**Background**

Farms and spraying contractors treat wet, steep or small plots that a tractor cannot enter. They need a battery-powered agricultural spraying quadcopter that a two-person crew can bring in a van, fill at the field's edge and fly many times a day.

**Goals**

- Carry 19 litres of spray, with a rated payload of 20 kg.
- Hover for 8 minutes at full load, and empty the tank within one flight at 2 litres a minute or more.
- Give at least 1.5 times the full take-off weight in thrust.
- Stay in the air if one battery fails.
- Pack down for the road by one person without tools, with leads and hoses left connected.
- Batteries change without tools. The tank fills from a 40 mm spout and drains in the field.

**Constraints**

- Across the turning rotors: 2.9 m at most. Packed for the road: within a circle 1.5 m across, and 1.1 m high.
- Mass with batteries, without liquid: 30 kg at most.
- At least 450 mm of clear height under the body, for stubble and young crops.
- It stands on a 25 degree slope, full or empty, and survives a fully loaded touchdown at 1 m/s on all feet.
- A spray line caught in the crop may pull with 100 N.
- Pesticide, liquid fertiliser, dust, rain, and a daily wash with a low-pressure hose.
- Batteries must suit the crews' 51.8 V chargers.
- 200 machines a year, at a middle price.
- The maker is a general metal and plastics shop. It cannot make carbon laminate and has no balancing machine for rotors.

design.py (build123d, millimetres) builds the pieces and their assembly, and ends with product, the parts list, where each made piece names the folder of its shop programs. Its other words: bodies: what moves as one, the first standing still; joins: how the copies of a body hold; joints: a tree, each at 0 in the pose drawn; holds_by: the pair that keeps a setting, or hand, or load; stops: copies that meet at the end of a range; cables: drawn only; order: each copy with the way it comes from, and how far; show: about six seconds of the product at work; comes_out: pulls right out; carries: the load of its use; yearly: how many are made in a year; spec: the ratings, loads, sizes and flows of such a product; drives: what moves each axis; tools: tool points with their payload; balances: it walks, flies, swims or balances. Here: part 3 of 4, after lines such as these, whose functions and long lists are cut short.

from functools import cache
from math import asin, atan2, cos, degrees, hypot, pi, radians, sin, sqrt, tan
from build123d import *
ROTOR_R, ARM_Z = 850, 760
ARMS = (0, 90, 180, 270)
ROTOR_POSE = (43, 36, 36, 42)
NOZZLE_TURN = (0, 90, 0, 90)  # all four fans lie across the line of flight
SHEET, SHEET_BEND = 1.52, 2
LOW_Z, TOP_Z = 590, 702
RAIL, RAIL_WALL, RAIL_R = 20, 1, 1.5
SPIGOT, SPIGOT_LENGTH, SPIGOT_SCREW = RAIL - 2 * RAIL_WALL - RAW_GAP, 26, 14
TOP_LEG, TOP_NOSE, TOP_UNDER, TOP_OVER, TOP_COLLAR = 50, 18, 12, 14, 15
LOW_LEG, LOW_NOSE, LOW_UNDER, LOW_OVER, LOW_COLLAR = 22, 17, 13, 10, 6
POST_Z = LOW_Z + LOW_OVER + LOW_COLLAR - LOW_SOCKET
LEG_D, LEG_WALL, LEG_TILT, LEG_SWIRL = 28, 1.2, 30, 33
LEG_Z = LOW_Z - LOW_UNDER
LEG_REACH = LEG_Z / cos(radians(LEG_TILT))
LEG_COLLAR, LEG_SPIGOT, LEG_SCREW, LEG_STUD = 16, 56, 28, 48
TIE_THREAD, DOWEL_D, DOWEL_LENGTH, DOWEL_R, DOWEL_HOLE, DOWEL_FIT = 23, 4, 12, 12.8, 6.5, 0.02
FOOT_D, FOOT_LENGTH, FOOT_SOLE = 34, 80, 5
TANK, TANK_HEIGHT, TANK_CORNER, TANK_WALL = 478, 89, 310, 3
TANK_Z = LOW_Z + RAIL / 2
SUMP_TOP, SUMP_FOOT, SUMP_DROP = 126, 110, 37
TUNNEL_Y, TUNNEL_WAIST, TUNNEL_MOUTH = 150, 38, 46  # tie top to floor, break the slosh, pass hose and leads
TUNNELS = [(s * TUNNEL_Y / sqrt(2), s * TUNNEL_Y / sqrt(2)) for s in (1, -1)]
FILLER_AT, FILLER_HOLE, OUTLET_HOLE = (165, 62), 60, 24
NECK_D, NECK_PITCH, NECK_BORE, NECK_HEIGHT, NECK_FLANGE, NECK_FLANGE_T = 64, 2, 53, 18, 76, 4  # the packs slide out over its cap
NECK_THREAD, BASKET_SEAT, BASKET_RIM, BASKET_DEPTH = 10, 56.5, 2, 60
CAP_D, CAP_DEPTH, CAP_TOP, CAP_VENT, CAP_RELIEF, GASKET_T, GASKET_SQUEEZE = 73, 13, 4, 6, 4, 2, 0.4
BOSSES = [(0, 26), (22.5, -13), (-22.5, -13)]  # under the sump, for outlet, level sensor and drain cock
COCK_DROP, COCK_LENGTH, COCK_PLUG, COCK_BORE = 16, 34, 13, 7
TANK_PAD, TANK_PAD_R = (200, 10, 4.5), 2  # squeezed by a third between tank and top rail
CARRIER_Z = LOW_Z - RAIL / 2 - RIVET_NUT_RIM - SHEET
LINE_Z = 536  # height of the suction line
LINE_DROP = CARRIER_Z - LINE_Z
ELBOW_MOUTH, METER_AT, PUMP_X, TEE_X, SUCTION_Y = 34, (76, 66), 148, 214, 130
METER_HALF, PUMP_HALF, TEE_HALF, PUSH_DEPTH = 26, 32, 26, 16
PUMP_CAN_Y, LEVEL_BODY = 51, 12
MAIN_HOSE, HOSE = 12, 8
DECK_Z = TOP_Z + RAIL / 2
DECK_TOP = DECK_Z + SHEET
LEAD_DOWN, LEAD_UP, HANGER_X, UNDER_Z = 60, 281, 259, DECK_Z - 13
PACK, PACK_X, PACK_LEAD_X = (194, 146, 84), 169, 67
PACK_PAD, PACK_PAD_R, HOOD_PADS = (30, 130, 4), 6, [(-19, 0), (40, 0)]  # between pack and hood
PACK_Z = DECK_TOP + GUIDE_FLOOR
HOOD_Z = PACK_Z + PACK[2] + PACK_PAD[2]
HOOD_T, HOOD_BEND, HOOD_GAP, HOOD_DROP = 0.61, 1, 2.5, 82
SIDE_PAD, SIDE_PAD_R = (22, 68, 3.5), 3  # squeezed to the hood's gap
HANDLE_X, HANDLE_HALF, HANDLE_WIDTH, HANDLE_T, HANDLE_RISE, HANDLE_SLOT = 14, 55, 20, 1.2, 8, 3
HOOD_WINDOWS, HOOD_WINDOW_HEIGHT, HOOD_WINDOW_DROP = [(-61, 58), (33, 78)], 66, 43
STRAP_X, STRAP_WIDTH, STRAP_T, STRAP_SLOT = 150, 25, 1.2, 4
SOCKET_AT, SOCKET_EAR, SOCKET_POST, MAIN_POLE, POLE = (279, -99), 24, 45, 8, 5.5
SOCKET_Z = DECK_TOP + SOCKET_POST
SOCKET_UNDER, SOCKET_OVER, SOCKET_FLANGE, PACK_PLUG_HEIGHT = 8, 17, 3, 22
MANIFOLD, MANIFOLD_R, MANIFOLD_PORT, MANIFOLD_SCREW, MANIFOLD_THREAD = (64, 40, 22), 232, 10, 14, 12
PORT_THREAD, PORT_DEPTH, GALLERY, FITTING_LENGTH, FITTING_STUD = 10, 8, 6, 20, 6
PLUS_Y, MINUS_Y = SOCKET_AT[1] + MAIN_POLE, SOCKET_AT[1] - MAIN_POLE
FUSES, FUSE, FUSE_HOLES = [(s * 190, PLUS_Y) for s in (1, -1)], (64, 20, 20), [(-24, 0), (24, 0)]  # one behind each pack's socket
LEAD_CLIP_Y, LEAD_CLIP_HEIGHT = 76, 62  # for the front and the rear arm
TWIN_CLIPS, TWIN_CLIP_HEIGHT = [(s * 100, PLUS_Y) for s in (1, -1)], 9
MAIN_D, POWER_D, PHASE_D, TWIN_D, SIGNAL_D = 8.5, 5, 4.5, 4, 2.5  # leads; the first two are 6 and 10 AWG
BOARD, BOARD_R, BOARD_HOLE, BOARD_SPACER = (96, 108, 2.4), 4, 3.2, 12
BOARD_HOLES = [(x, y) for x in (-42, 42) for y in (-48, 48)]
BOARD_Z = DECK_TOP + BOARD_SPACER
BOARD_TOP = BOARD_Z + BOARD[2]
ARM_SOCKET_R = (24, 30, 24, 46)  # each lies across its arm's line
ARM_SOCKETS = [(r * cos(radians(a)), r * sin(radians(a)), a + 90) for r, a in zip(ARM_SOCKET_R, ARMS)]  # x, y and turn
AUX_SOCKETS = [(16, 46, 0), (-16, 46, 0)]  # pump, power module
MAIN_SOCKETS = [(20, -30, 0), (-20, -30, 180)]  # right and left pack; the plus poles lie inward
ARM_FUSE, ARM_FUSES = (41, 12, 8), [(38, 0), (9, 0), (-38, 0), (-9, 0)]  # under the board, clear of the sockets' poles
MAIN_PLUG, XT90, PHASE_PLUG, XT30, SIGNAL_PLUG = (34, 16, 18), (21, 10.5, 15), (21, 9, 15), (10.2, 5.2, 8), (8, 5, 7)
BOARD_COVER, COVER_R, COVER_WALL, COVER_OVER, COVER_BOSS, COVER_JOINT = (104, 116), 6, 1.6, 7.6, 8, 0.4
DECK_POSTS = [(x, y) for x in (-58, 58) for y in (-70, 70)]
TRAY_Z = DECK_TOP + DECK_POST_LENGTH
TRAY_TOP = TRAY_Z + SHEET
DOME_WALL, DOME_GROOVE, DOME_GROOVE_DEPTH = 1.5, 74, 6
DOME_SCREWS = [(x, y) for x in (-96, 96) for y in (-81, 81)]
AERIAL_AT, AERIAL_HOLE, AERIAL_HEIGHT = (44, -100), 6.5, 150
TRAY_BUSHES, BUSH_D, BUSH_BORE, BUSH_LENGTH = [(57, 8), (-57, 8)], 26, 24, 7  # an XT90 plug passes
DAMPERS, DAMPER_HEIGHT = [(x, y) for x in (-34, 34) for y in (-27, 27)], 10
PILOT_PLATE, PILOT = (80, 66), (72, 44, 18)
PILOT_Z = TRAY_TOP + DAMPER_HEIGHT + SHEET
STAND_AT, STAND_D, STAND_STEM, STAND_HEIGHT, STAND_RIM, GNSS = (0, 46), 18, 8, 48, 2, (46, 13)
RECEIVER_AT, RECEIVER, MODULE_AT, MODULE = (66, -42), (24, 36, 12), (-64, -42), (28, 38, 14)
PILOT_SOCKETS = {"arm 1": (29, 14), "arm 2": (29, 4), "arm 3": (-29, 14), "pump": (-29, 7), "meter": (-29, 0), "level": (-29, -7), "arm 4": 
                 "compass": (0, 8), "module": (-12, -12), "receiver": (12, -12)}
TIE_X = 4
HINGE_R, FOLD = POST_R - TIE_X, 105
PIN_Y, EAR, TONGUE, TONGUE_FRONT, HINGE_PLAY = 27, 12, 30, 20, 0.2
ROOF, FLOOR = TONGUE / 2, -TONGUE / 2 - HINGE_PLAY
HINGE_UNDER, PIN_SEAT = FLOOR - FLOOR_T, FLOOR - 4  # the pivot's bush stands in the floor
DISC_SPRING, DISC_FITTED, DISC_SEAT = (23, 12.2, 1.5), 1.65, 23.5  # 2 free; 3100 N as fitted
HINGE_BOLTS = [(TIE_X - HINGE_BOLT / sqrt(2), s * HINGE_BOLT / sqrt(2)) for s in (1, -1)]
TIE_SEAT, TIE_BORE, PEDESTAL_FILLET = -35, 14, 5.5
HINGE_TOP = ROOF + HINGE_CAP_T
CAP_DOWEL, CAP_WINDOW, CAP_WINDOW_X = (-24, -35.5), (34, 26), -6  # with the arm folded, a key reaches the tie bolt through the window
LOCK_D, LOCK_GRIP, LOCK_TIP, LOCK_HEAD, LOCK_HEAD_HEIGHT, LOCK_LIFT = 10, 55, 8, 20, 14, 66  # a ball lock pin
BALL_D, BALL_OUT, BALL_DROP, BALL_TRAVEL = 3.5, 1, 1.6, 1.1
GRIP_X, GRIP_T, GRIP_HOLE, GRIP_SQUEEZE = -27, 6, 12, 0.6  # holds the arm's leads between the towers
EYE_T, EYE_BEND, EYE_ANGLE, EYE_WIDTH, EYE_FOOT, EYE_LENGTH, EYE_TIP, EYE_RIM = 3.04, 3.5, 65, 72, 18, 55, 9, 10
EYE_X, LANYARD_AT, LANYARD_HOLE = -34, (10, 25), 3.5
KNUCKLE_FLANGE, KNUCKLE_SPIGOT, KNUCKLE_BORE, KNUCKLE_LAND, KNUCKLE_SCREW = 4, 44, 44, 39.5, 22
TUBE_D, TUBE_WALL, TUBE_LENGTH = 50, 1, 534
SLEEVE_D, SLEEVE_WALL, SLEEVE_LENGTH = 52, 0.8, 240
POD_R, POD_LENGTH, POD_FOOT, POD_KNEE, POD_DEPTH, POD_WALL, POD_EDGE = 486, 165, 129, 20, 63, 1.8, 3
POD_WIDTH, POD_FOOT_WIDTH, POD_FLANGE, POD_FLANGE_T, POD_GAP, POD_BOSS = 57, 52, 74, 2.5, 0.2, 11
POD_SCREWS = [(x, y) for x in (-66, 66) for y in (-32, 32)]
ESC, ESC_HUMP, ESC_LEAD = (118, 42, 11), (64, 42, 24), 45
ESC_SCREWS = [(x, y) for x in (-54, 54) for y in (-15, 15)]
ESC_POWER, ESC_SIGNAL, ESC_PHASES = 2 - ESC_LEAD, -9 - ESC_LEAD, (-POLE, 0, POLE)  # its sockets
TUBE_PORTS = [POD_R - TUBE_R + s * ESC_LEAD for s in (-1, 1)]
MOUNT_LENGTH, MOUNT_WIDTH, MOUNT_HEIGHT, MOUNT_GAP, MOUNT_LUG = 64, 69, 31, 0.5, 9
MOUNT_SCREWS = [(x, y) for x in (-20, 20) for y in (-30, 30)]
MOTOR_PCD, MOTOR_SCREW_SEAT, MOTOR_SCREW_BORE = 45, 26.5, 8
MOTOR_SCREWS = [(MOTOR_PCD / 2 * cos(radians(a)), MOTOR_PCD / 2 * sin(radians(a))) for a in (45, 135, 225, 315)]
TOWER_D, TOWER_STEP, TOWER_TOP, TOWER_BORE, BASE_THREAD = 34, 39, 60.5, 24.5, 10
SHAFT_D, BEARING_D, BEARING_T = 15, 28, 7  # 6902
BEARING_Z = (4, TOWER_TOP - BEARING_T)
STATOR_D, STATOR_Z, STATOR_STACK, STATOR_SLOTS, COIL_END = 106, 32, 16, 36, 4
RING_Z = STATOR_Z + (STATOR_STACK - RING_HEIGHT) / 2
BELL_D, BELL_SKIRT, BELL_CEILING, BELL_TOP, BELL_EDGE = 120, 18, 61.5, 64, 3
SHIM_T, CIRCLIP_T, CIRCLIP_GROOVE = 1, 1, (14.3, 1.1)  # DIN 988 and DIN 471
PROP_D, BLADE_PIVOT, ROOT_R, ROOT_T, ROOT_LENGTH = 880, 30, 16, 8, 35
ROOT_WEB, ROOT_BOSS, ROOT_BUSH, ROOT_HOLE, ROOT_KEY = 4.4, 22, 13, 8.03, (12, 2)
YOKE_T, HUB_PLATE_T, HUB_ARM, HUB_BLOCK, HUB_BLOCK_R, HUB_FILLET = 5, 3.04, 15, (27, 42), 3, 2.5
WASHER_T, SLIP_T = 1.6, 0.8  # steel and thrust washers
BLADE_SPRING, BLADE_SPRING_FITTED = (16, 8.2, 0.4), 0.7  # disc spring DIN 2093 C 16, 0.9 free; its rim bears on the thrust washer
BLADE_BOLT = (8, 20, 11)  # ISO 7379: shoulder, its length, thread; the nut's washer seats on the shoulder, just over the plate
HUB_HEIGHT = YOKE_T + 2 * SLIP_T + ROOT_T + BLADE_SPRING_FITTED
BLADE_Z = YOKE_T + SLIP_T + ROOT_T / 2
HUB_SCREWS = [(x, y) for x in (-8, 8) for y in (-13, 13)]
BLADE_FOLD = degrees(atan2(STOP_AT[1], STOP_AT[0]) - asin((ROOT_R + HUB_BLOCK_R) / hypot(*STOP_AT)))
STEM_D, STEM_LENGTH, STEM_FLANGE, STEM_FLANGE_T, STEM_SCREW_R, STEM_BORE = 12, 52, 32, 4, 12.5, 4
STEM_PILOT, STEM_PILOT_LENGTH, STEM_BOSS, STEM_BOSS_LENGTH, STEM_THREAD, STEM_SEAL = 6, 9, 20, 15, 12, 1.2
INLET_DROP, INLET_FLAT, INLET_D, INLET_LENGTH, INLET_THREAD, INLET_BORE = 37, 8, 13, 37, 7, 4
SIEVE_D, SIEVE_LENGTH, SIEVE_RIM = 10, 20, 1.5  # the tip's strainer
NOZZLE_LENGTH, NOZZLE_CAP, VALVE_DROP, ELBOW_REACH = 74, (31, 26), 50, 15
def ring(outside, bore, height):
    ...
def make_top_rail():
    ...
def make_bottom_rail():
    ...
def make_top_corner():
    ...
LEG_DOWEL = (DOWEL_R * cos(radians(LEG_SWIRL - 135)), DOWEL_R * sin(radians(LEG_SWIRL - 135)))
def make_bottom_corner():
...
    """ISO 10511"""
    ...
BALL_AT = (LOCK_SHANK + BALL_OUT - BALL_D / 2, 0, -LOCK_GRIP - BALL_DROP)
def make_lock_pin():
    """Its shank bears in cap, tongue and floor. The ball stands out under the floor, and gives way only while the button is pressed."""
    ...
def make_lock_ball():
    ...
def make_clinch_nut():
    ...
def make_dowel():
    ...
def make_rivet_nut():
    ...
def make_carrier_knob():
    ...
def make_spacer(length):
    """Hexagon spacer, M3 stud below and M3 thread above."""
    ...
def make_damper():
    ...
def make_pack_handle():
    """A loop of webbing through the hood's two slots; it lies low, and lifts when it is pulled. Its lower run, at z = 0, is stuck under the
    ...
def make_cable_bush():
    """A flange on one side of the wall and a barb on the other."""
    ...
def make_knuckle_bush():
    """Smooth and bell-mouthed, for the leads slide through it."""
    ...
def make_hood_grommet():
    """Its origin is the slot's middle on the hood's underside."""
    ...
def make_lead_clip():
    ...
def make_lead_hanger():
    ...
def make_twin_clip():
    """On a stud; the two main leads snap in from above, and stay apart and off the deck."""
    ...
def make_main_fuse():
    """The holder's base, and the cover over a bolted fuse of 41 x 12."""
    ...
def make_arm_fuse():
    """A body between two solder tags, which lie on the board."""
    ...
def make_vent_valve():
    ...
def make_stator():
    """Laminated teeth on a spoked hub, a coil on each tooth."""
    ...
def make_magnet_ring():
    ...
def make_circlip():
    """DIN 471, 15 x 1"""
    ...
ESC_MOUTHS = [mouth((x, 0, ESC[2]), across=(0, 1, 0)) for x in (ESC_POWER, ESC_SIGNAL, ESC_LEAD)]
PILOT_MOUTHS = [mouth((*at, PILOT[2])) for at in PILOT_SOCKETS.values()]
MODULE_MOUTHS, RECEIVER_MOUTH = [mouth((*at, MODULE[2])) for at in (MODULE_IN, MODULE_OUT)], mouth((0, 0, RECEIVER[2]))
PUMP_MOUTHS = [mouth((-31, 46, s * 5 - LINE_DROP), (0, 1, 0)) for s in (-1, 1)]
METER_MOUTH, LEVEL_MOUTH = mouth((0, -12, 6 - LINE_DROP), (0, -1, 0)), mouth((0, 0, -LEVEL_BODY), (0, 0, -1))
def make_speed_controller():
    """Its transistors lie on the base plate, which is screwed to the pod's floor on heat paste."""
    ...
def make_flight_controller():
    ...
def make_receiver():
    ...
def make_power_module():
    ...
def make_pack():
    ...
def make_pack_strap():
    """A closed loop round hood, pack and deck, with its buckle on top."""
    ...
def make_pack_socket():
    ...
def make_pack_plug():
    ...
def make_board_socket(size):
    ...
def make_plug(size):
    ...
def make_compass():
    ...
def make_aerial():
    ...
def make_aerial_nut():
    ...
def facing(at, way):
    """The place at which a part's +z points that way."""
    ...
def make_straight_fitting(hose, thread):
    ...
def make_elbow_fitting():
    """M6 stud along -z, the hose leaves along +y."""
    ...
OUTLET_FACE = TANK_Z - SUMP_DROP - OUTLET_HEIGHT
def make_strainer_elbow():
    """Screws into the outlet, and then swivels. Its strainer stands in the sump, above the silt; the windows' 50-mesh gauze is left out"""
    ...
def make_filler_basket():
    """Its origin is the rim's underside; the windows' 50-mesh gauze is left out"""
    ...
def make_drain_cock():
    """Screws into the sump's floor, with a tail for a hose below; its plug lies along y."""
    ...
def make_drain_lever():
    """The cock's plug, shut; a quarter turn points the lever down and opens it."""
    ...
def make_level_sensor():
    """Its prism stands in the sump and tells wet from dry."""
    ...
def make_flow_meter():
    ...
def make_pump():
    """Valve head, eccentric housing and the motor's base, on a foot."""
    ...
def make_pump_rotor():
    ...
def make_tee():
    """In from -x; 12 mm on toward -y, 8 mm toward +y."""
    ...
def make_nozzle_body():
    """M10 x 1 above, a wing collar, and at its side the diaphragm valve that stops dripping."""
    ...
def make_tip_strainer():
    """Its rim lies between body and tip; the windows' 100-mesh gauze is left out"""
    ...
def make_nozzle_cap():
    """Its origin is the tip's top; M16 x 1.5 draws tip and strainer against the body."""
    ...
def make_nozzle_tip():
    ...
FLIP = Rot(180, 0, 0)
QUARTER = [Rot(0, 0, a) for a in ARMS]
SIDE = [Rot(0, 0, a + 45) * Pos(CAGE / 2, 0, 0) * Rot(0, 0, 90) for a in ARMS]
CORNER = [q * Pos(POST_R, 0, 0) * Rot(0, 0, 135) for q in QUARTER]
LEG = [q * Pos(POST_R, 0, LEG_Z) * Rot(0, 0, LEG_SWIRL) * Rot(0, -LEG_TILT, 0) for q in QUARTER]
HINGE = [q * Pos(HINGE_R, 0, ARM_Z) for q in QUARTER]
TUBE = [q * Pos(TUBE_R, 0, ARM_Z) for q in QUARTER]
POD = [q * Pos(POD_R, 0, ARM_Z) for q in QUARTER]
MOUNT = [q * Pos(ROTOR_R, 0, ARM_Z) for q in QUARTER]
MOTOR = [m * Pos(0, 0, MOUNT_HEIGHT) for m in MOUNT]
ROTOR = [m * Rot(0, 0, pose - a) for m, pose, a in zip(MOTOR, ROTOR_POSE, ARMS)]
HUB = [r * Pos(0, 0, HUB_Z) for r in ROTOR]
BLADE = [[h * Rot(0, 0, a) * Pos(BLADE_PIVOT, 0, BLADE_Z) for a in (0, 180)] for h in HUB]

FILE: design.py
STEM = [m * Pos(0, 0, -MOUNT_HEIGHT) * Rot(0, 0, turn) for m, turn in zip(MOUNT, NOZZLE_TURN)]
INLET = [s * Pos(-INLET_FLAT, 0, -INLET_DROP) * Rot(0, -90, 0) for s in STEM]
NOZZLE_END = [s * Pos(0, 0, -STEM_LENGTH - NOZZLE_LENGTH - SIEVE_RIM) for s in STEM]
SQUARE = Rot(0, 0, 45)
TANK_AT = SQUARE * Pos(0, 0, TANK_Z)
NECK_AT = TANK_AT * Pos(*FILLER_AT, TANK_HEIGHT)
CAP_AT = NECK_AT * Pos(0, 0, NECK_HEIGHT + GASKET_T - GASKET_SQUEEZE)
CARRIER_AT = SQUARE * Pos(0, 0, CARRIER_Z)
MANIFOLD_AT = Pos(0, -MANIFOLD_R, DECK_TOP)
PORT = [MANIFOLD_AT * plane.location for plane in PORT_PLANES]
BAY = [QUARTER[k] * Pos(PACK_X, 0, 0) for k in (0, 2)]
PACK_SIDES = [bay * Plane((x, y, HOOD_Z - HOOD_WINDOW_DROP), x_dir=(-out[1], out[0], 0), z_dir=out).location * Pos(0, 0, HOOD_GAP - SIDE_PAD[2])
              for bay in BAY for s in (1, -1) for x, y, out in ((s * PACK[0] / 2, 0, (s, 0, 0)), (STRAP_X - PACK_X, s * PACK[1] / 2, (0, s, 0)))]
SOCKET = [Pos(s * SOCKET_AT[0], SOCKET_AT[1], SOCKET_Z) for s in (1, -1)]
PUMP_AT, METER = CARRIER_AT * Pos(PUMP_X, 0, 0), CARRIER_AT * Pos(*METER_AT, 0) * Rot(0, 0, 90)
PUMP_AXIS = PUMP_AT * facing((0, PUMP_CAN_Y, -LINE_DROP), (0, 1, 0))
OUTLET, SENSOR, COCK = [SQUARE * Pos(*at, OUTLET_FACE) for at in BOSSES]
OUTLET, LEVER = OUTLET * Rot(0, 0, 90), COCK * Pos(0, 0, -COCK_DROP)
EYE = [h * Pos(EYE_X, 0, HINGE_TOP) * Rot(0, 0, 180) for h in HINGE]
PIN = [h * Pos(*LOCK, HINGE_TOP) for h in HINGE]
CONTROLLER = [p * Pos(0, 0, POD_WALL - POD_DEPTH) for p in POD]
PILOT_AT, RECEIVER_PLACE, MODULE_PLACE = Pos(0, 0, PILOT_Z), Pos(*RECEIVER_AT, TRAY_TOP), Pos(*MODULE_AT, TRAY_TOP)
# Plugs on bought units, each as (unit, place)
POWER_PLUGS, RATE_PLUGS, PHASE_PLUGS = [[(f"Speed controller-{n}", unit * place) for n, unit in enumerate(CONTROLLER, 1)] for place in ESC_MOUTHS]
SIGNAL_PLUGS = [*RATE_PLUGS, ("Pump-1", PUMP_AT * PUMP_MOUTHS[1]), ("Flow meter-1", METER * METER_MOUTH), ("Level sensor-1", SENSOR * LEVEL_MOUTH),
                ("Receiver-1", RECEIVER_PLACE * RECEIVER_MOUTH), ("Power module-1", MODULE_PLACE * MODULE_MOUTHS[1]),
                *[("Flight controller-1", PILOT_AT * place) for place in PILOT_MOUTHS]]
TWIN_PLUGS = [("Pump-1", PUMP_AT * PUMP_MOUTHS[0]), ("Power module-1", MODULE_PLACE * MODULE_MOUTHS[0])]


def spread(places, points, z, turn=Location()):
    """Each point (x, y) at height z, in each of the places."""
    return [place * Pos(x, y, z) * turn for place in places for x, y in points]


def copies(piece, places):
    return [place * piece for place in places]


if __name__ == "__main__":
    HERE, MIDDLE = [Location()], [(0, 0)]
    button = cache(make_button_screw)
    top_screws = [(TOP_LEG + SPIGOT_SCREW, 0), (0, TOP_LEG + SPIGOT_SCREW)]
    low_screws = [(LOW_LEG + SPIGOT_SCREW, 0), (0, LOW_LEG + SPIGOT_SCREW)]
    arm_bushes = spread(TUBE, [(x, 0) for x in TUBE_PORTS], -SLEEVE_D / 2)
    plate_top = HUB_HEIGHT + HUB_PLATE_T
    assembly = Compound(children=[
        *copies(make_bottom_rail(), spread(SIDE, MIDDLE, LOW_Z)),  # Bottom rail
        *copies(make_top_rail(), spread(SIDE, MIDDLE, TOP_Z)),  # Top rail
        *copies(make_bottom_corner(), spread(CORNER, MIDDLE, LOW_Z)),  # Bottom corner
        *copies(make_top_corner(), spread(CORNER, MIDDLE, TOP_Z)),  # Top corner
        *copies(make_corner_post(), spread(CORNER, MIDDLE, POST_Z)),  # Corner post
        *copies(button(4, 10), spread(CORNER, low_screws, LOW_Z - RAIL / 2, FLIP)),  # Bottom rail screw
        *copies(button(4, 12), [p for k, c in enumerate(CORNER) for p in spread([c], top_screws, DECK_Z if k == 1 else DECK_TOP)]),  # Top rail screw
        *copies(make_cap_screw(8, 120), spread(HINGE, [(TIE_X, 0)], TIE_SEAT)),  # Tie bolt
        *copies(make_dowel(), spread(CORNER, [LEG_DOWEL], LEG_Z - DOWEL_LENGTH / 2)),  # Leg dowel
        *copies(make_leg_spigot(), LEG),  # Leg spigot
        *copies(make_leg(), spread(LEG, MIDDLE, FOOT_SOLE - LEG_REACH)),  # Leg
        *copies(button(4, 35), spread(LEG, [(0, LEG_D / 2)], -LEG_COLLAR - LEG_SCREW, Rot(-90, 0, 0))),  # Leg screw
        *copies(make_lock_nut(4), spread(LEG, [(0, -LEG_D / 2)], -LEG_COLLAR - LEG_SCREW, Rot(90, 0, 0))),  # Leg nut
        *copies(make_foot(), spread(LEG, MIDDLE, -LEG_REACH)),  # Foot
        TANK_AT * make_tank(),  # Tank-1
        *copies(make_tank_pad(), spread(SIDE, [(0, TANK_PAD[1] / 2)], TOP_Z - RAIL / 2 - TANK_PAD[2])),  # Tank pad
        *copies(make_corner_pad(), spread(QUARTER, [(TANK_CORNER, 0)], TANK_Z + TANK_HEIGHT / 2, Rot(0, 90, 0))),  # Corner pad
        NECK_AT * make_filler_neck(),  # Filler neck-1
        NECK_AT * Pos(0, 0, NECK_HEIGHT - BASKET_RIM) * make_filler_basket(),  # Filler basket-1
        CAP_AT * Pos(0, 0, -GASKET_T) * make_cap_gasket(),  # Cap gasket-1
        CAP_AT * make_filler_cap(),  # Filler cap-1
        CAP_AT * make_vent_valve(),  # Vent valve-1
        *copies(make_outlet_boss(), spread([TANK_AT], BOSSES, -SUMP_DROP)),  # Outlet boss
        OUTLET * make_strainer_elbow(),  # Strainer elbow-1
        SENSOR * make_level_sensor(),  # Level sensor-1
        COCK * make_drain_cock(),  # Drain cock-1
        LEVER * make_drain_lever(),  # Drain lever-1
        *copies(make_rivet_nut(), spread([SQUARE], CARRIER_BOLTS, LOW_Z - RAIL / 2)),  # Rivet nut
        CARRIER_AT * make_carrier(),  # Carrier-1
        *copies(make_carrier_knob(), spread([CARRIER_AT], CARRIER_BOLTS[:2], 0, FLIP)),  # Carrier knob
        *copies(button(6, 12), spread([CARRIER_AT], CARRIER_BOLTS[2:], 0, FLIP)),  # Carrier bolt
        METER * make_flow_meter(),  # Flow meter-1
        PUMP_AT * make_pump(),  # Pump-1
        PUMP_AXIS * make_pump_rotor(),  # Pump rotor-1
        CARRIER_AT * Pos(TEE_X, 0, 0) * make_tee(),  # Tee-1
        *copies(button(4, 10), spread([CARRIER_AT], CARRIER_SCREWS, SHEET)),  # Pump screw
        QUARTER[3] * Pos(0, 0, DECK_Z) * make_nose_plate(),  # Nose plate-1
        MANIFOLD_AT * make_manifold(),  # Manifold-1
        *copies(button(4, 12), spread([QUARTER[3]], NOSE_SCREWS, DECK_Z, FLIP)),  # Manifold screw
        *copies(make_straight_fitting(HOSE, PORT_THREAD), PORT[:3]),  # Branch fitting
        PORT[3] * make_straight_fitting(MAIN_HOSE, PORT_THREAD),  # Feed fitting-1
        Pos(0, 0, DECK_Z) * make_deck(),  # Deck-1
        *copies(make_clinch_nut(), spread(HERE, DECK_NUTS, DECK_Z, FLIP) + spread(HERE, TRAY_NUTS, TRAY_Z, FLIP)),  # Clinch nut
        *copies(make_right_guide(), spread(HERE, GUIDES[1], DECK_TOP)),  # Right guide
        *copies(make_left_guide(), spread(HERE, GUIDES[-1], DECK_TOP)),  # Left guide
        *copies(make_tapping_screw(), spread(HERE, GUIDE_HOLES, DECK_Z, FLIP)),  # Guide screw
        *copies(make_pack_pad(), spread(BAY, HOOD_PADS, PACK_Z + PACK[2])),  # Pack pad
        *copies(make_pack(), spread(BAY, MIDDLE, PACK_Z)),  # Battery pack
        *copies(make_pack_hood(), spread(BAY, MIDDLE, HOOD_Z)),  # Pack hood
        *copies(make_hood_grommet(), spread(BAY, [(PACK_LEAD_X, 0)], HOOD_Z)),  # Hood grommet
        *copies(make_side_pad(), PACK_SIDES),  # Side pad
        *copies(make_pack_handle(), spread(BAY, [(HANDLE_X, 0)], HOOD_Z)),  # Pack handle
        *copies(make_pack_strap(), spread(BAY, [(STRAP_X - PACK_X, 0)], DECK_Z)),  # Pack strap
        *copies(make_spacer(SOCKET_POST), spread(HERE, SOCKET_POSTS, DECK_TOP)),  # Socket spacer
        *copies(make_pack_socket(), SOCKET),  # Pack socket
        *copies(button(3, 8), spread(HERE, SOCKET_POSTS, SOCKET_Z + SOCKET_FLANGE)),  # Socket screw
        *copies(make_pack_plug(), spread(SOCKET, MIDDLE, SOCKET_OVER)),  # Pack plug
        *copies(make_main_fuse(), spread(HERE, FUSES, DECK_TOP)),  # Main fuse
        *copies(button(4, 10), spread(HERE, FUSE_SCREWS, DECK_Z, FLIP)),  # Fuse screw
        *copies(make_twin_clip(), spread(HERE, TWIN_CLIPS, DECK_TOP)),  # Twin clip
        *copies(make_lead_clip(), spread(QUARTER[1::2], [(LEAD_CLIP_Y, 0)], DECK_TOP)),  # Lead clip
        *copies(make_lead_hanger(), spread(QUARTER[::2], [(HANGER_X, 0)], DECK_Z)),  # Lead hanger
        *copies(make_spacer(BOARD_SPACER), spread(HERE, BOARD_HOLES, DECK_TOP)),  # Board spacer
        Pos(0, 0, BOARD_Z) * make_power_board(),  # Power board-1
        *copies(make_arm_fuse(), spread(HERE, ARM_FUSES, BOARD_Z, FLIP * Rot(0, 0, 90))),  # Arm fuse
        Pos(0, 0, DECK_TOP) * make_cover_gasket(),  # Cover gasket-1
        Pos(0, 0, BOARD_TOP) * make_board_cover(),  # Board cover-1
        *copies(button(3, 16), spread(HERE, BOARD_HOLES, BOARD_TOP + COVER_OVER)),  # Board screw
        *copies(make_board_socket(MAIN_PLUG), turned(MAIN_SOCKETS, BOARD_TOP)),  # Main socket
        *copies(make_plug(MAIN_PLUG), turned(MAIN_SOCKETS, BOARD_TOP + MAIN_PLUG[2])),  # Main plug
        *copies(make_board_socket(XT90), turned(ARM_SOCKETS, BOARD_TOP)),  # Arm socket
        *copies(make_plug(XT90), turned(ARM_SOCKETS, BOARD_TOP + XT90[2]) + [place for _, place in POWER_PLUGS]),  # Arm plug
        *copies(make_board_socket(XT30), turned(AUX_SOCKETS, BOARD_TOP)),  # Aux socket
        *copies(make_plug(XT30), turned(AUX_SOCKETS, BOARD_TOP + XT30[2]) + [place for _, place in TWIN_PLUGS]),  # Aux plug
        *copies(make_plug(PHASE_PLUG), [place for _, place in PHASE_PLUGS]),  # Phase plug
        *copies(make_plug(SIGNAL_PLUG), [place for _, place in SIGNAL_PLUGS]),  # Signal plug
        *copies(make_deck_post(), spread(HERE, DECK_POSTS, DECK_TOP)),  # Deck post
        *copies(button(4, 10), spread(HERE, DECK_POSTS, DECK_Z, FLIP) + spread(HERE, DECK_POSTS, TRAY_TOP) + spread(HERE, [STAND_AT], TRAY_Z, FLIP)),  # Post screw
        Pos(0, 0, TRAY_Z) * make_tray(),  # Tray-1
        *copies(make_cable_bush(), arm_bushes + spread(HERE, TRAY_BUSHES, TRAY_TOP, FLIP)),  # Cable bush
        *copies(make_damper(), spread(HERE, DAMPERS, TRAY_TOP)),  # Damper
        Pos(0, 0, PILOT_Z - SHEET) * make_pilot_plate(),  # Pilot plate-1
        *copies(button(3, 6), spread(HERE, DAMPERS, PILOT_Z)),  # Damper screw
        PILOT_AT * make_flight_controller(),  # Flight controller-1

        RECEIVER_PLACE * make_receiver(),  # Receiver-1
        MODULE_PLACE * make_power_module(),  # Power module-1
        Pos(*STAND_AT, TRAY_TOP) * make_compass_stand(),  # Compass stand-1
        Pos(*STAND_AT, TRAY_TOP + STAND_HEIGHT) * make_compass(),  # Compass-1
        Pos(*AERIAL_AT, TRAY_TOP) * make_aerial(),  # Aerial-1
        Pos(*AERIAL_AT, TRAY_Z) * FLIP * make_aerial_nut(),  # Aerial nut-1
        Pos(0, 0, TRAY_TOP) * make_dome(),  # Dome-1
        *copies(button(3, 6), spread(HERE, DOME_SCREWS, TRAY_TOP + DOME_WALL)),  # Dome screw
        *copies(make_hinge_base(), HINGE),  # Hinge base
        *copies(make_dowel(), spread(HINGE, [CAP_DOWEL], ROOF - DOWEL_LENGTH / 2)),  # Cap dowel
        *copies(make_lead_grip(), spread(HINGE, [(GRIP_X, 0)], 0, Plane.YZ.location)),  # Lead grip
        *copies(make_hinge_cap(), spread(HINGE, MIDDLE, ROOF)),  # Hinge cap
        *copies(make_lifting_eye(), EYE),  # Lifting eye
        *copies(make_cap_screw(6, 80), spread(HINGE, HINGE_BOLTS, HINGE_TOP + EYE_T)),  # Hinge bolt
        *copies(make_pivot_bush(), spread(HINGE, [PIVOT], PIN_SEAT)),  # Pivot bush
        *copies(ring(16, 8.4, WASHER_T), spread(HINGE, [PIVOT], HINGE_TOP)),  # Pivot washer
        *copies(make_cap_screw(8, 55), spread(HINGE, [PIVOT], HINGE_TOP + WASHER_T)),  # Pivot bolt
        *copies(make_disc_spring(DISC_SPRING, DISC_FITTED), spread(HINGE, [PIVOT], DISC_Z)),  # Disc spring
        *copies(make_lock_pin(), PIN),  # Lock pin
        *copies(make_lock_ball(), [pin * Pos(BALL_AT) for pin in PIN]),  # Lock ball
        *copies(make_knuckle(), HINGE),  # Knuckle
        *copies(make_knuckle_bush(), spread(HINGE, [(-EAR, 0)], 0, Rot(0, 90, 0))),  # Knuckle bush
        *copies(make_arm_tube(), TUBE),  # Arm tube
        *copies(make_root_sleeve(), TUBE),  # Root sleeve
        *copies(button(4, 6), [t * Pos(KNUCKLE_SCREW, s * SLEEVE_D / 2, 0) * Rot(-90 * s, 0, 0) for t in TUBE for s in (1, -1)]),  # Knuckle screw
        *copies(make_tube_plug(), spread(TUBE, [(TUBE_LENGTH, 0)], 0, Rot(0, 90, 0))),  # Tube plug
        *copies(make_pod_box(), POD),  # Pod box
        *copies(make_pod_cover(), POD),  # Pod cover
        *copies(make_tapping_screw(), spread(POD, POD_SCREWS, POD_GAP + POD_FLANGE_T)),  # Pod screw
        *copies(make_speed_controller(), CONTROLLER),  # Speed controller
        *copies(make_cap_screw(3, 8), spread(POD, ESC_SCREWS, -POD_DEPTH, FLIP)),  # Controller screw
        *copies(make_motor_saddle(), MOUNT),  # Motor saddle
        *copies(make_motor_clamp(), MOUNT),  # Motor clamp
        *copies(make_cap_screw(4, 20), spread(MOUNT, MOUNT_SCREWS, -MOUNT_LUG, FLIP)),  # Clamp screw
        *copies(make_cap_screw(4, 12), spread(MOUNT, MOTOR_SCREWS, MOTOR_SCREW_SEAT, FLIP)),  # Motor screw
        *copies(make_motor_base(), MOTOR),  # Motor base
        *copies(make_stator(), spread(MOTOR, MIDDLE, STATOR_Z)),  # Stator
        *copies(ring(BEARING_D, 19.7, BEARING_T), [m * Pos(0, 0, z) for m in MOTOR for z in BEARING_Z]),  # Bearing outer ring
        *copies(ring(19.2, SHAFT_D, BEARING_T), [r * Pos(0, 0, z) for r in ROTOR for z in BEARING_Z]),  # Bearing inner ring
        *copies(make_motor_bell(), ROTOR),  # Motor bell
        *copies(make_magnet_ring(), spread(ROTOR, MIDDLE, RING_Z)),  # Magnet ring
        *copies(make_motor_shaft(), ROTOR),  # Motor shaft
        *copies(ring(19, SHAFT_D + 0.2, BELL_CEILING - TOWER_TOP), spread(ROTOR, MIDDLE, TOWER_TOP)),  # Wave washer
        *copies(ring(19, SHAFT_D + 0.1, SHIM_T), spread(ROTOR, MIDDLE, GROOVE_TOP)),  # Shim
        *copies(make_circlip(), spread(ROTOR, MIDDLE, GROOVE_TOP - CIRCLIP_T)),  # Circlip
        *copies(make_hub_yoke(), HUB),  # Hub yoke
        *copies(make_hub_plate(), spread(HUB, MIDDLE, HUB_HEIGHT)),  # Hub plate
        *copies(button(4, 30), spread(HUB, HUB_SCREWS, plate_top)),  # Hub screw
        *copies(make_shoulder_screw(), spread(HUB, BLADE_PIVOTS, -WASHER_T, FLIP)),  # Blade screw
        *copies(ring(16, 8.4, WASHER_T), spread(HUB, BLADE_PIVOTS, -WASHER_T)),  # Head washer
        *copies(ring(12, 6.4, WASHER_T), spread(HUB, BLADE_PIVOTS, BLADE_BOLT[1] - WASHER_T)),  # Nut washer
        *copies(make_lock_nut(6), spread(HUB, BLADE_PIVOTS, BLADE_BOLT[1])),  # Blade nut
        *copies(ring(ROOT_BOSS, 8.2, SLIP_T), [p for h in HUB for z in (YOKE_T, BLADE_Z + ROOT_T / 2) for p in spread([h], BLADE_PIVOTS, z)]),  # Blade washer
        *copies(make_disc_spring(BLADE_SPRING, BLADE_SPRING_FITTED), spread(HUB, BLADE_PIVOTS, HUB_HEIGHT, FLIP)),  # Blade spring
        *copies(make_blade_bush(), [place for pair in BLADE for place in pair]),  # Blade bush
        *copies(make_blade_cw(), BLADE[0] + BLADE[2]),  # Blade CW
        *copies(make_blade_ccw(), BLADE[1] + BLADE[3]),  # Blade CCW
        *copies(make_nozzle_stem(), STEM),  # Nozzle stem
        *copies(button(3, 8), spread(STEM, STEM_SCREWS, -STEM_FLANGE_T, FLIP)),  # Stem screw
        *copies(make_inlet_pipe(), INLET),  # Inlet pipe
        *copies(make_straight_fitting(HOSE, 6), spread(INLET[::2], MIDDLE, INLET_LENGTH)),  # Nozzle fitting
        *copies(make_elbow_fitting(), spread(INLET[1::2], MIDDLE, INLET_LENGTH)),  # Nozzle elbow
        *copies(make_o_ring(6, 1.5), spread(STEM, MIDDLE, STEM_END - STEM_SEAL / 2)),  # Nozzle seal
        *copies(make_nozzle_body(), spread(STEM, MIDDLE, -STEM_LENGTH)),  # Nozzle body
        *copies(make_tip_strainer(), NOZZLE_END),  # Tip strainer
        *copies(make_nozzle_tip(), NOZZLE_END),  # Nozzle tip
        *copies(make_nozzle_cap(), NOZZLE_END),  # Nozzle cap
    ])


# ---------------------------------------------------------------- names and ways
FOUR = range(4)
ABOVE, BELOW = (0, 0, 1), (0, 0, -1)


def one(piece, k=0):
    return f"{piece}-{k + 1}"


def some(piece, count, k=0):
    """The k-th set of count copies."""
    return [one(piece, k * count + i) for i in range(count)]


def point(place, *xyz):
    return [round(v, 3) for v in (place * Pos(*xyz)).position]


def way(place, *xyz):
    return [round(v, 5) for v in (place * Pos(*xyz)).position - place.position]


# ---------------------------------------------------------------- leads and hoses
COIL, LANYARD_D = 54, 1.5
RED, BLACK, GREY, PALE = "#b81820 rubber", "black rubber", "#303034 rubber", "#dcdcd8 plastic"


def course(body, corners, d):
    """Points and directions along straight runs, with bends of a little over three diameters."""
    corners = [Vector(*c) for c in corners]
    runs = [(b - a).normalized() for a, b in zip(corners, corners[1:])]
    marks = [(corners[0], runs[0])]
    for at, before, after in zip(corners[1:], runs, runs[1:]):
        back = 3.15 * d * tan(radians(before.get_angle(after)) / 2)
        marks += [(at - before * back, before), (at + after * back, after)]
    marks.append((corners[-1], runs[-1]))
    return [[body, [round(v, 2) for v in at], [round(v, 4) for v in run]] for at, run in marks]


def lead(d, finish, *stretches):
    return {"d": d, "finish": finish, "through": [mark for body, corners in stretches for mark in course(body, corners, d)]}


def on(place, *corners):
    return [point(place, *c) for c in corners]


PLUG_TOP, AUX_TOP, MAIN_TOP = [BOARD_TOP + 2 * size[2] for size in (XT90, XT30, MAIN_PLUG)]
ARCH_Z = DECK_TOP + LEAD_CLIP_HEIGHT
LOW_RUN, HIGH_RUN = ARCH_Z - 14, TRAY_Z - 22  # leads cross under and over the arms' power leads
CHANNEL_R, PILOT_TOP = HINGE_R + GRIP_X + GRIP_T, PILOT_Z + PILOT[2] + SIGNAL_PLUG[2]
PAIR, RIDER = 3, 4.5  # in an arm's sleeve the power leads lie to each side, and the signal lead over them
TRAY_LANES = {"arm 1": (61, 13), "arm 2": (52, 12), "arm 3": (-63, 13), "pump": (-51, 10), "meter": (-51, 6.5), "level": (-51, 3), "arm 4": (-55, -0.5)}


def tail(plug, size, *further):
    """The place where the lead leaves a plug, and places straight out from there."""
    return [point(plug[1], 0, 0, size[2] + away) for away in (0, *further)]


def into_arm(k, d, finish, corners, socket, size):
    """On through knuckle and tube to the speed controller. A turn back in the tube holds the 60 mm that a fold pays out.
    From grip to pod the three leads share a stiff braided sleeve, which guards them and pushes them home; it is tied at the pod's bush"""
    _, y, z = point(POD[k].inverse(), *corners[-1])
    (x, side), front, r, high = socket, HINGE_R + TONGUE_FRONT - POD_R, 16, 19
    inside = on(POD[k], (front, y, z), (front + r, y, z), (front + 4 * r, side, high), (x + 2 * r, side, high), (x + 2 * r, side, high - 2 * r),
                (x, side, high - 2 * r))
    return lead(d, finish, ("frame", corners), (f"arm {k + 1}", [*inside, point(CONTROLLER[k], x, side, ESC[2] + size[2])]))


def through_tray(name, z):
    """From its plug on the flight controller, down through a bush to height z."""
    plug, lane = PILOT_SOCKETS[name], TRAY_LANES[name]
    return [(*plug, PILOT_TOP), (*plug, PILOT_TOP + 10), (*lane, PILOT_TOP + 10), (*lane, z)]


def arm_leads(k):
    r, leads = ARM_SOCKET_R[k], []
    for pole, finish in ((-1, RED), (1, BLACK)):
        y, t = pole * POLE, pole * PAIR
        if k % 2:
            rest = [(LEAD_CLIP_Y - 8, t, ARCH_Z), (160, t, ARCH_Z), (250, t, ARM_Z)]
        else:
            rest = [(LEAD_DOWN, y, ARCH_Z), (LEAD_DOWN, y, UNDER_Z), (130, t, UNDER_Z), (LEAD_UP, t, UNDER_Z), (LEAD_UP, t, ARM_Z)]
        leads.append(into_arm(k, POWER_D, finish, on(QUARTER[k], (r, y, PLUG_TOP), (r, y, ARCH_Z), *rest, (CHANNEL_R, t, ARM_Z)), (ESC_POWER, y), XT90))
    z, over, under = ARM_Z + RIDER, ARCH_Z + RIDER, UNDER_Z + RIDER
    if k % 2:
        start, rest = HIGH_RUN + 4, [(12, 0, HIGH_RUN + 4), (LEAD_CLIP_Y - 8, 0, over), (160, 0, over), (250, 0, z)]
    else:
        start, rest = under, [(130, 0, under), (LEAD_UP - RIDER, 0, under), (LEAD_UP - RIDER, 0, z)]
    signal = through_tray(f"arm {k + 1}", start) + on(QUARTER[k], *rest, (CHANNEL_R, 0, z))
    leads.append(into_arm(k, SIGNAL_D, GREY, signal, (ESC_SIGNAL, 0), SIGNAL_PLUG))
    winding = (STATOR_D / 2 - 4, MOUNT_HEIGHT + STATOR_Z - COIL_END)
    for t in ESC_PHASES:
        phase = [point(CONTROLLER[k], ESC_LEAD, t, ESC[2] + PHASE_PLUG[2]), point(POD[k], ESC_LEAD, t, 0), *on(MOUNT[k], (winding[0], t, 0), (winding[0], t, winding[1]))]
        leads.append(lead(PHASE_D, BLACK, (f"arm {k + 1}", phase)))
    return leads


def lanyard(k):
    """A wire from the lifting eye keeps the pin when it is out."""
    start = on(EYE[k] * EYE_SLOPE.location, (*LANYARD_AT, 0), (*LANYARD_AT, 45))
    return lead(LANYARD_D, "stainless steel", ("frame", start), (f"lock {k + 1}", on(PIN[k], (22, 18, 6), (0, 18, 6), (0, LOCK_HEAD / 2 - 4, 6))))


def supply_leads():
    under, top, low, loop = SOCKET_Z - SOCKET_UNDER, SOCKET_Z + SOCKET_OVER + PACK_PLUG_HEIGHT, DECK_TOP + TWIN_CLIP_HEIGHT, HOOD_Z + 38
    leads = []
    for s, (fuse, _), (board_x, board_y, _) in zip((1, -1), FUSES, MAIN_SOCKETS):
        x = s * SOCKET_AT[0]
        plus, minus = [[(at, y, low), (at, y, HIGH_RUN), (at, board_y, HIGH_RUN), (at, board_y, MAIN_TOP)]
                       for at, y in ((board_x - s * MAIN_POLE, PLUS_Y), (board_x + s * MAIN_POLE, MINUS_Y))]
        leads += [lead(MAIN_D, RED, ("frame", [(x, PLUS_Y, under), (x, PLUS_Y, low), (fuse + s * FUSE[0] / 2, PLUS_Y, low)])),
                  lead(MAIN_D, RED, ("frame", [(fuse - s * FUSE[0] / 2, PLUS_Y, low), *plus])),
                  lead(MAIN_D, BLACK, ("frame", [(x, MINUS_Y, under), (x, MINUS_Y, low), *minus]))]
        for y, end, arch, finish in ((-POLE, PLUS_Y, loop, RED), (POLE, MINUS_Y, loop + MAIN_D + 1, BLACK)):
            start = (s * (PACK_X + PACK_LEAD_X), y)
            leads.append(lead(MAIN_D, finish, ("frame", [(*start, PACK_Z + PACK[2]), (*start, arch), (x, end, arch), (x, end, top)])))
    return leads


def avionics_leads():
    (bush_x, bush_y), over, aux = TRAY_BUSHES[0], PILOT_TOP + 10, AUX_SOCKETS[1][:2]
    module, lane, coax_z = tail(TWIN_PLUGS[1], XT30)[0], (1 - bush_x, bush_y + 9), TRAY_TOP + RECEIVER[2] - 3
    feed = [(*aux, AUX_TOP), (*aux, LOW_RUN), (*lane, LOW_RUN), (*lane, over + 16), (*module[:2], over + 16), module]
    coax = [(bush_x + 4, RECEIVER_AT[1] + RECEIVER[1] / 2, coax_z), (bush_x + 4, bush_y - 4, coax_z), (bush_x + 4, bush_y - 4, HIGH_RUN - 4),
            (*AERIAL_AT, HIGH_RUN - 4), (*AERIAL_AT, TRAY_TOP - 9)]
    puck, plug = TRAY_TOP + STAND_HEIGHT + 4, PILOT_SOCKETS["compass"]
    compass = [(STAND_AT[0], STAND_AT[1] - GNSS[0] / 2, puck), (*plug, puck), (*plug, PILOT_TOP)]
    ends = [(tail(unit, SIGNAL_PLUG)[0], PILOT_SOCKETS[name]) for unit, name in zip(SIGNAL_PLUGS[7:], ("receiver", "module"))]
    links = [[unit, (*unit[:2], over), (*at, over), (*at, PILOT_TOP)] for unit, at in ends]
    return [lead(TWIN_D, RED, ("frame", feed)), *[lead(SIGNAL_D, BLACK, ("frame", c)) for c in (coax, compass, *links)]]


def spray_leads():
    def down_tunnel(at, end):
        return [(*at, end[-1][2]), *end[::-1]]
    aux, lane = AUX_SOCKETS[0][:2], (12, TUNNEL_Y)
    leads = [lead(TWIN_D, BLACK, ("frame", [(*aux, AUX_TOP), (*aux, LOW_RUN - 4), (*lane, LOW_RUN - 4), *down_tunnel(lane, tail(TWIN_PLUGS[0], XT30, 10))]))]
    for i, (name, plug) in enumerate(zip(("pump", "meter", "level"), SIGNAL_PLUGS[4:])):
        lane, z = (-9 - 3 * (i % 2), TUNNEL_Y + 9 - 7 * i), HIGH_RUN - 3 * i
        leads.append(lead(SIGNAL_D, GREY, ("frame", [*through_tray(name, z), (*lane, z), *down_tunnel(lane, tail(plug, SIGNAL_PLUG, 11))])))
    return leads


def coil(place, hand, rise):
    """The corners of one turn of hose, entered along +x; it pays out when its arm is folded."""
    return on(place, (COIL, 0, 0), (COIL, hand * COIL, rise * 0.8), (0, hand * COIL, rise), (0, 0, rise))


def hoses():
    (x, y), (outlet_x, outlet_y) = METER_AT, BOSSES[0]
    runs = [[(outlet_x, outlet_y + ELBOW_MOUTH), (outlet_x, SUCTION_Y), (x, SUCTION_Y), (x, y + METER_HALF)],  # a loop, which lets the tank shift and sag
            [(x, y - METER_HALF), (x, 0), (PUMP_X - PUMP_HALF, 0)], [(PUMP_X + PUMP_HALF, 0), (TEE_X - TEE_HALF, 0)]]
    mains = [on(SQUARE, *[(*at, LINE_Z) for at in run]) for run in runs]
    mouths = [point(port, 0, 0, FITTING_LENGTH) for port in PORT]
    height = mouths[3][2]
    mains.append(on(SQUARE, (TEE_X, -TEE_HALF, LINE_Z), (TEE_X, TUNNELS[1][1], LINE_Z), (*TUNNELS[1], LINE_Z), (*TUNNELS[1], height)) + [mouths[3]])
    starts = [[mouths[0], *coil(Pos(mouths[0]), 1, 12), (mouths[0][0] + 2 * COIL, mouths[0][1], height + 12)],
              [point(SQUARE, TEE_X, TEE_HALF, LINE_Z), *coil(SQUARE * Pos(TEE_X, 95, LINE_Z) * Rot(0, 0, 90), 1, -12),
               point(SQUARE, TEE_X, 95 + 1.2 * COIL, LINE_Z - 12), (61, 330, LINE_Z + 16)],
              [mouths[1], point(PORT[1], 0, 0, FITTING_LENGTH + 20)],
              [mouths[2], *coil(Pos(mouths[2]) * Pos(-24, 0, 0) * Rot(0, 0, 180), -1, 22)[:3], (-76, -330, height + 6)]]
    straight = [(0, 0, INLET_LENGTH + FITTING_LENGTH + away) for away in (15, 0)]
    angled = [(0, FITTING_LENGTH + away, INLET_LENGTH + ELBOW_REACH) for away in (15, 0)]
    return [*[lead(MAIN_HOSE, PALE, ("frame", c)) for c in mains],
            *[lead(HOSE, PALE, ("frame", starts[k]), (f"arm {k + 1}", on(INLET[k], *(angled if k % 2 else straight)))) for k in FOUR]]


# ---------------------------------------------------------------- bodies, joints and joins
def blade(k, i):
    return one("Blade CCW" if k % 2 else "Blade CW", k // 2 * 2 + i)


def nozzle_end(k):
    return one("Nozzle elbow" if k % 2 else "Nozzle fitting", k // 2)


def sets(k, **counts):
    return [copy for piece, count in counts.items() for copy in some(piece.replace("_", " "), count, k)]


def arm_bodies(k):
    n = k + 1
    return {
        f"arm {n}": [nozzle_end(k), one("Arm plug", 4 + k), *sets(
            k, Knuckle=1, Knuckle_bush=1, Arm_tube=1, Root_sleeve=1, Knuckle_screw=2, Tube_plug=1, Cable_bush=2, Pod_box=1, Pod_cover=1, Pod_screw=4,
            Speed_controller=1, Signal_plug=1, Phase_plug=1, Controller_screw=4, Motor_saddle=1, Motor_clamp=1, Clamp_screw=4, Motor_screw=4, Motor_base=1,
            Stator=1, Bearing_outer_ring=2, Nozzle_stem=1, Stem_screw=2, Inlet_pipe=1, Nozzle_seal=1, Nozzle_body=1, Tip_strainer=1, Nozzle_tip=1, Nozzle_cap=1)],
        f"rotor {n}": sets(k, Motor_bell=1, Magnet_ring=1, Motor_shaft=1, Bearing_inner_ring=2, Wave_washer=1, Shim=1, Circlip=1, Hub_yoke=1, Hub_plate=1,
                           Hub_screw=4, Blade_screw=2, Head_washer=2, Nut_washer=2, Blade_nut=2, Blade_washer=4, Blade_spring=2),
        **{f"blade {n}{end}": [blade(k, i), one("Blade bush", 2 * k + i)] for i, end in enumerate("ab")},
        f"lock {n}": sets(k, Lock_pin=1), f"ball {n}": sets(k, Lock_ball=1)}


def stowed(k):
    """The hub across the arm, both blades along it, the lock pin out."""
    n = k + 1
    return {f"rotor {n}": (90 + ARMS[k] - ROTOR_POSE[k]) % 360, f"blade {n}a": 88, f"blade {n}b": -88, f"ball {n}": BALL_TRAVEL, f"lock {n}": LOCK_LIFT}


def arm_joints(k):
    n, ball = k + 1, one("Lock ball", k)
    return [
        {"name": f"lock {n}", "type": "slide", "on": "frame", "moves": f"lock {n}", "at": point(HINGE[k], *LOCK, 0), "axis": ABOVE,
         "range": [0, LOCK_LIFT], "comes_out": True, "after": {f"ball {n}": BALL_TRAVEL}, "holds_by": [ball, one("Hinge base", k)]},
        {"name": f"ball {n}", "type": "slide", "on": f"lock {n}", "moves": f"ball {n}", "at": point(PIN[k], *BALL_AT), "axis": way(PIN[k], -1, 0, 0),
         "range": [0, BALL_TRAVEL], "holds_by": [ball, one("Lock pin", k)]},
        # The pin locks it open. The disc spring's friction, 13 N m, holds it folded against 1.4 g, and straight against the motor's peak of 8 N m.
        {"name": f"fold {n}", "type": "hinge", "on": "frame", "moves": f"arm {n}", "at": point(HINGE[k], *PIVOT, 0), "axis": ABOVE, "range": [0, FOLD],
         "after": {**stowed(k), **stowed((k + 1) % 4)}, "holds_by": [one("Disc spring", k), one("Knuckle", k)]},
        {"name": f"rotor {n}", "type": "hinge", "on": f"arm {n}", "moves": f"rotor {n}", "at": point(MOTOR[k], 0, 0, STATOR_Z), "axis": ABOVE},
        *[{"name": f"blade {n}{end}", "type": "hinge", "on": f"rotor {n}", "moves": f"blade {n}{end}", "at": point(BLADE[k][i], 0, 0, 0), "axis": ABOVE,
           "range": [-BLADE_FOLD, BLADE_FOLD], "holds_by": [one("Blade washer", 4 * k + 2 + i), one("Blade bush", 2 * k + i)]} for i, end in enumerate("ab")]]


def arm_stops(k):
    return [*[{"joint": f"fold {k + 1}", "at": at, "between": [one("Knuckle", k), one("Hinge base", k)]} for at in (0, FOLD)],
            *[{"joint": f"blade {k + 1}{end}", "at": s * BLADE_FOLD, "between": [blade(k, i), one("Hub yoke", k)]} for i, end in enumerate("ab") for s in (1, -1)]]


def quarter_joins(k):
    pairs = [("Corner post", "Top corner", "glue"), ("Foot", "Leg", "glue"), ("Leg dowel", "Bottom corner", "press"), ("Tank pad", "Top rail", "glue"),
             ("Cap dowel", "Hinge base", "press"), ("Lead grip", "Hinge base", "glue"), ("Knuckle bush", "Knuckle", "press"),
             ("Arm tube", "Knuckle", "glue"), ("Root sleeve", "Arm tube", "glue"), ("Tube plug", "Arm tube", "glue"), ("Pod cover", "Root sleeve", "clamp"),
             ("Motor clamp", "Arm tube", "clamp"), ("Stator", "Motor base", "glue"), ("Magnet ring", "Motor bell", "glue"),
             ("Motor shaft", "Motor bell", "press"), ("Circlip", "Motor shaft", "snap"),
             ("Inlet pipe", "Nozzle stem", "glue"),  # thread sealant
             ("Arm plug", "Arm socket", "press")]  # its sprung contacts grip
    return [*[[one(a, k), one(b, k), how] for a, b, how in pairs],
            *[[one(f"{ring} rail", k), one(f"{ring} corner", j % 4), "glue"] for ring in ("Top", "Bottom") for j in (k, k + 1)],
            *[[bush, one("Arm tube", k), "snap"] for bush in some("Cable bush", 2, k)], [one("Corner pad", k), one("Corner post", k), "glue"],
            *[[blade(k, i), one("Blade bush", 2 * k + i), "overmould"] for i in (0, 1)],
            *[[inner, one("Motor shaft", k), "press"] for inner in some("Bearing inner ring", 2, k)],  # a push fit on the ground journal
            *[[outer, one("Motor base", k), "glue"] for outer in some("Bearing outer ring", 2, k)],  # retaining compound
            [one("Rivet nut", k), one("Bottom rail", 2 if k < 2 else 0), "crimp"], *[[one(part, k), "Power board-1", "solder"] for part in ("Arm socket", "Arm fuse")]]


CLINCHED = [some("Clinch nut", len(DECK_NUTS)), [one("Clinch nut", len(DECK_NUTS) + i) for i in range(len(TRAY_NUTS))]]
UNIT_PLUGS = [(one(name, first + i), unit, place) for name, first, plugs in
              (("Arm plug", 4, POWER_PLUGS), ("Phase plug", 0, PHASE_PLUGS), ("Signal plug", 0, SIGNAL_PLUGS), ("Aux plug", 2, TWIN_PLUGS))
              for i, (unit, place) in enumerate(plugs)]


def hood_pads(k):
    return [*some("Pack pad", 2, k), *some("Side pad", 4, k)]


def pair_joins(k):
    return [*[[nut, ("Deck-1", "Tray-1")[k], "press"] for nut in CLINCHED[k]],
            [one("Lead hanger", k), "Deck-1", "glue"], *[[pad, one("Pack hood", k), "glue"] for pad in hood_pads(k)],
            *[[pad, one("Battery pack", k), "glue"] for pad in some("Pack pad", 2, k)], [one("Pack handle", k), one("Pack hood", k), "glue"],
            [one("Pack strap", k), one("Pack hood", k), "tie"],  # drawn tight through its buckle and closed by hook and loop
            *[[one(f"{kind} plug", k), one(f"{kind} socket", k), "press"] for kind in ("Pack", "Main", "Aux")],  # their sprung contacts grip
            *[[one(f"{kind} socket", k), "Power board-1", "solder"] for kind in ("Main", "Aux")],
            [one("Cable bush", 8 + k), "Tray-1", "press"], [one("Hood grommet", k), one("Pack hood", k), "press"]]


# ---------------------------------------------------------------- order of assembly
def put(what, comes_from=ABOVE, travel=40):
    return {"put": [what] if isinstance(what, str) else what, "from": comes_from, "travel": travel}


def group(name, steps, comes_from=ABOVE, travel=120):
    return [{"group": name, "steps": steps}, put(f"@{name}", comes_from, travel)]


def plug_in(*units):
    return [put(plug, way(place, 0, 0, 1), 10) for plug, unit, place in UNIT_PLUGS if unit in units]


def ring_steps(ring):
    rails, corners, runs = some(f"{ring} rail", 4), some(f"{ring} corner", 4), [way(side, 1, 0, 0) for side in SIDE]
    return [put(corners[0]), put(rails[0], runs[0]), put(corners[1], runs[0]), put([rails[1], rails[3]], runs[1]),
            *group(f"{ring} side", [put(corners[2]), put(rails[2], runs[2]), put(corners[3], runs[2])], runs[1], 50)]


def leg_steps(k):
    down = way(LEG[k], 0, 0, -1)
    leg = [put(one("Leg spigot", k)), put(one("Leg", k), down, 70), put(one("Leg screw", k), way(LEG[k], 0, 1, 0)), put(one("Leg nut", k), way(LEG[k], 0, -1, 0), 12),
           put(one("Foot", k), down, 100)]
    return [put(one("Leg dowel", k), BELOW, 15), *group(f"leg {k + 1}", leg, BELOW, 60), put(one("Hinge base", k)), put(one("Tie bolt", k), ABOVE, 180),
            put([one("Cap dowel", k), one("Lead grip", k)])]


def motor_steps(k):
    lower, upper = [[one("Bearing outer ring", 2 * k + i), one("Bearing inner ring", 2 * k + i)] for i in (0, 1)]
    bell = [put(one("Motor bell", k)), put(one("Magnet ring", k), BELOW), put(one("Motor shaft", k), ABOVE, 80), put(one("Wave washer", k), BELOW, 70)]
    # The bell is balanced before it goes on.
    return [put(one("Motor base", k)), put(lower, BELOW, 20), put(upper, ABOVE, 20), put(one("Stator", k)), *group(f"bell {k + 1}", bell, ABOVE, 70),
            put(one("Shim", k), BELOW, 10), put(one("Circlip", k), BELOW, 10), put(one("Motor saddle", k), BELOW), put(some("Motor screw", 4, k), BELOW)]


def arm_steps(k):
    n, out, inlet = k + 1, way(TUBE[k], 1, 0, 0), way(INLET[k], 0, 0, 1)
    # The leads are drawn through the open tube and plugged in while the pod hangs under it; then the pod is closed.
    pod = [put(one("Pod box", k)), put(one("Speed controller", k), ABOVE, 70), put(some("Controller screw", 4, k), BELOW, 15), *plug_in(one("Speed controller", k))]
    arm = [put(one("Knuckle", k)), put(one("Arm tube", k), out, 60), put(one("Root sleeve", k), out, TUBE_LENGTH + 10),
           *[put(one("Knuckle screw", 2 * k + i), way(TUBE[k], 0, s, 0), 12) for i, s in enumerate((1, -1))],
           put(one("Knuckle bush", k), way(TUBE[k], -1, 0, 0), 15), put(some("Cable bush", 2, k), BELOW, 15),
           *group(f"motor {n}", motor_steps(k)), put(one("Motor clamp", k), BELOW), put(some("Clamp screw", 4, k), BELOW), put(one("Tube plug", k), out, 20),
           *group(f"pod {n}", pod, BELOW), put(one("Pod cover", k)), put(some("Pod screw", 4, k), ABOVE, 15),
           put(one("Nozzle stem", k), BELOW, 20), put(some("Stem screw", 2, k), BELOW, 12), put(one("Inlet pipe", k), inlet, 12), put(nozzle_end(k), inlet, 12),
           *group(f"nozzle {n}", [put(one("Nozzle body", k)), put(one("Nozzle seal", k))], BELOW, 20), put(one("Tip strainer", k), BELOW),
           put(one("Nozzle tip", k), BELOW, 20), put(one("Nozzle cap", k), BELOW)]
    return [put(one("Pivot bush", k)), put(one("Disc spring", k)), *group(f"arm {n}", arm), put(one("Hinge cap", k)), put(one("Lifting eye", k)),
            put(some("Hinge bolt", 2, k), ABOVE, 90), put(one("Pivot washer", k)), put(one("Pivot bolt", k), ABOVE, 65),
            put([one("Lock pin", k), one("Lock ball", k)], ABOVE, LOCK_LIFT)]


def propeller_steps(k):
    """Blades are weighed and paired within 0.2 g, and the propeller is balanced on a mandrel by sanding the heavier tip: under 3 N at full speed."""
    washers = some("Blade washer", 4, k)
    moulded = [group(f"blade {k + 1}{end}", [put(one("Blade bush", 2 * k + i)), put(blade(k, i))], ABOVE, 40) for i, end in enumerate("ab")]
    steps = [put(one("Hub yoke", k)), put(some("Head washer", 2, k), BELOW), put(some("Blade screw", 2, k), BELOW), put(washers[:2]),
             *moulded[0], *moulded[1], put(washers[2:]), put(some("Blade spring", 2, k)),
             put(one("Hub plate", k)), put(some("Nut washer", 2, k)), put(some("Blade nut", 2, k))]
    return [*group(f"propeller {k + 1}", steps), put(some("Hub screw", 4, k))]
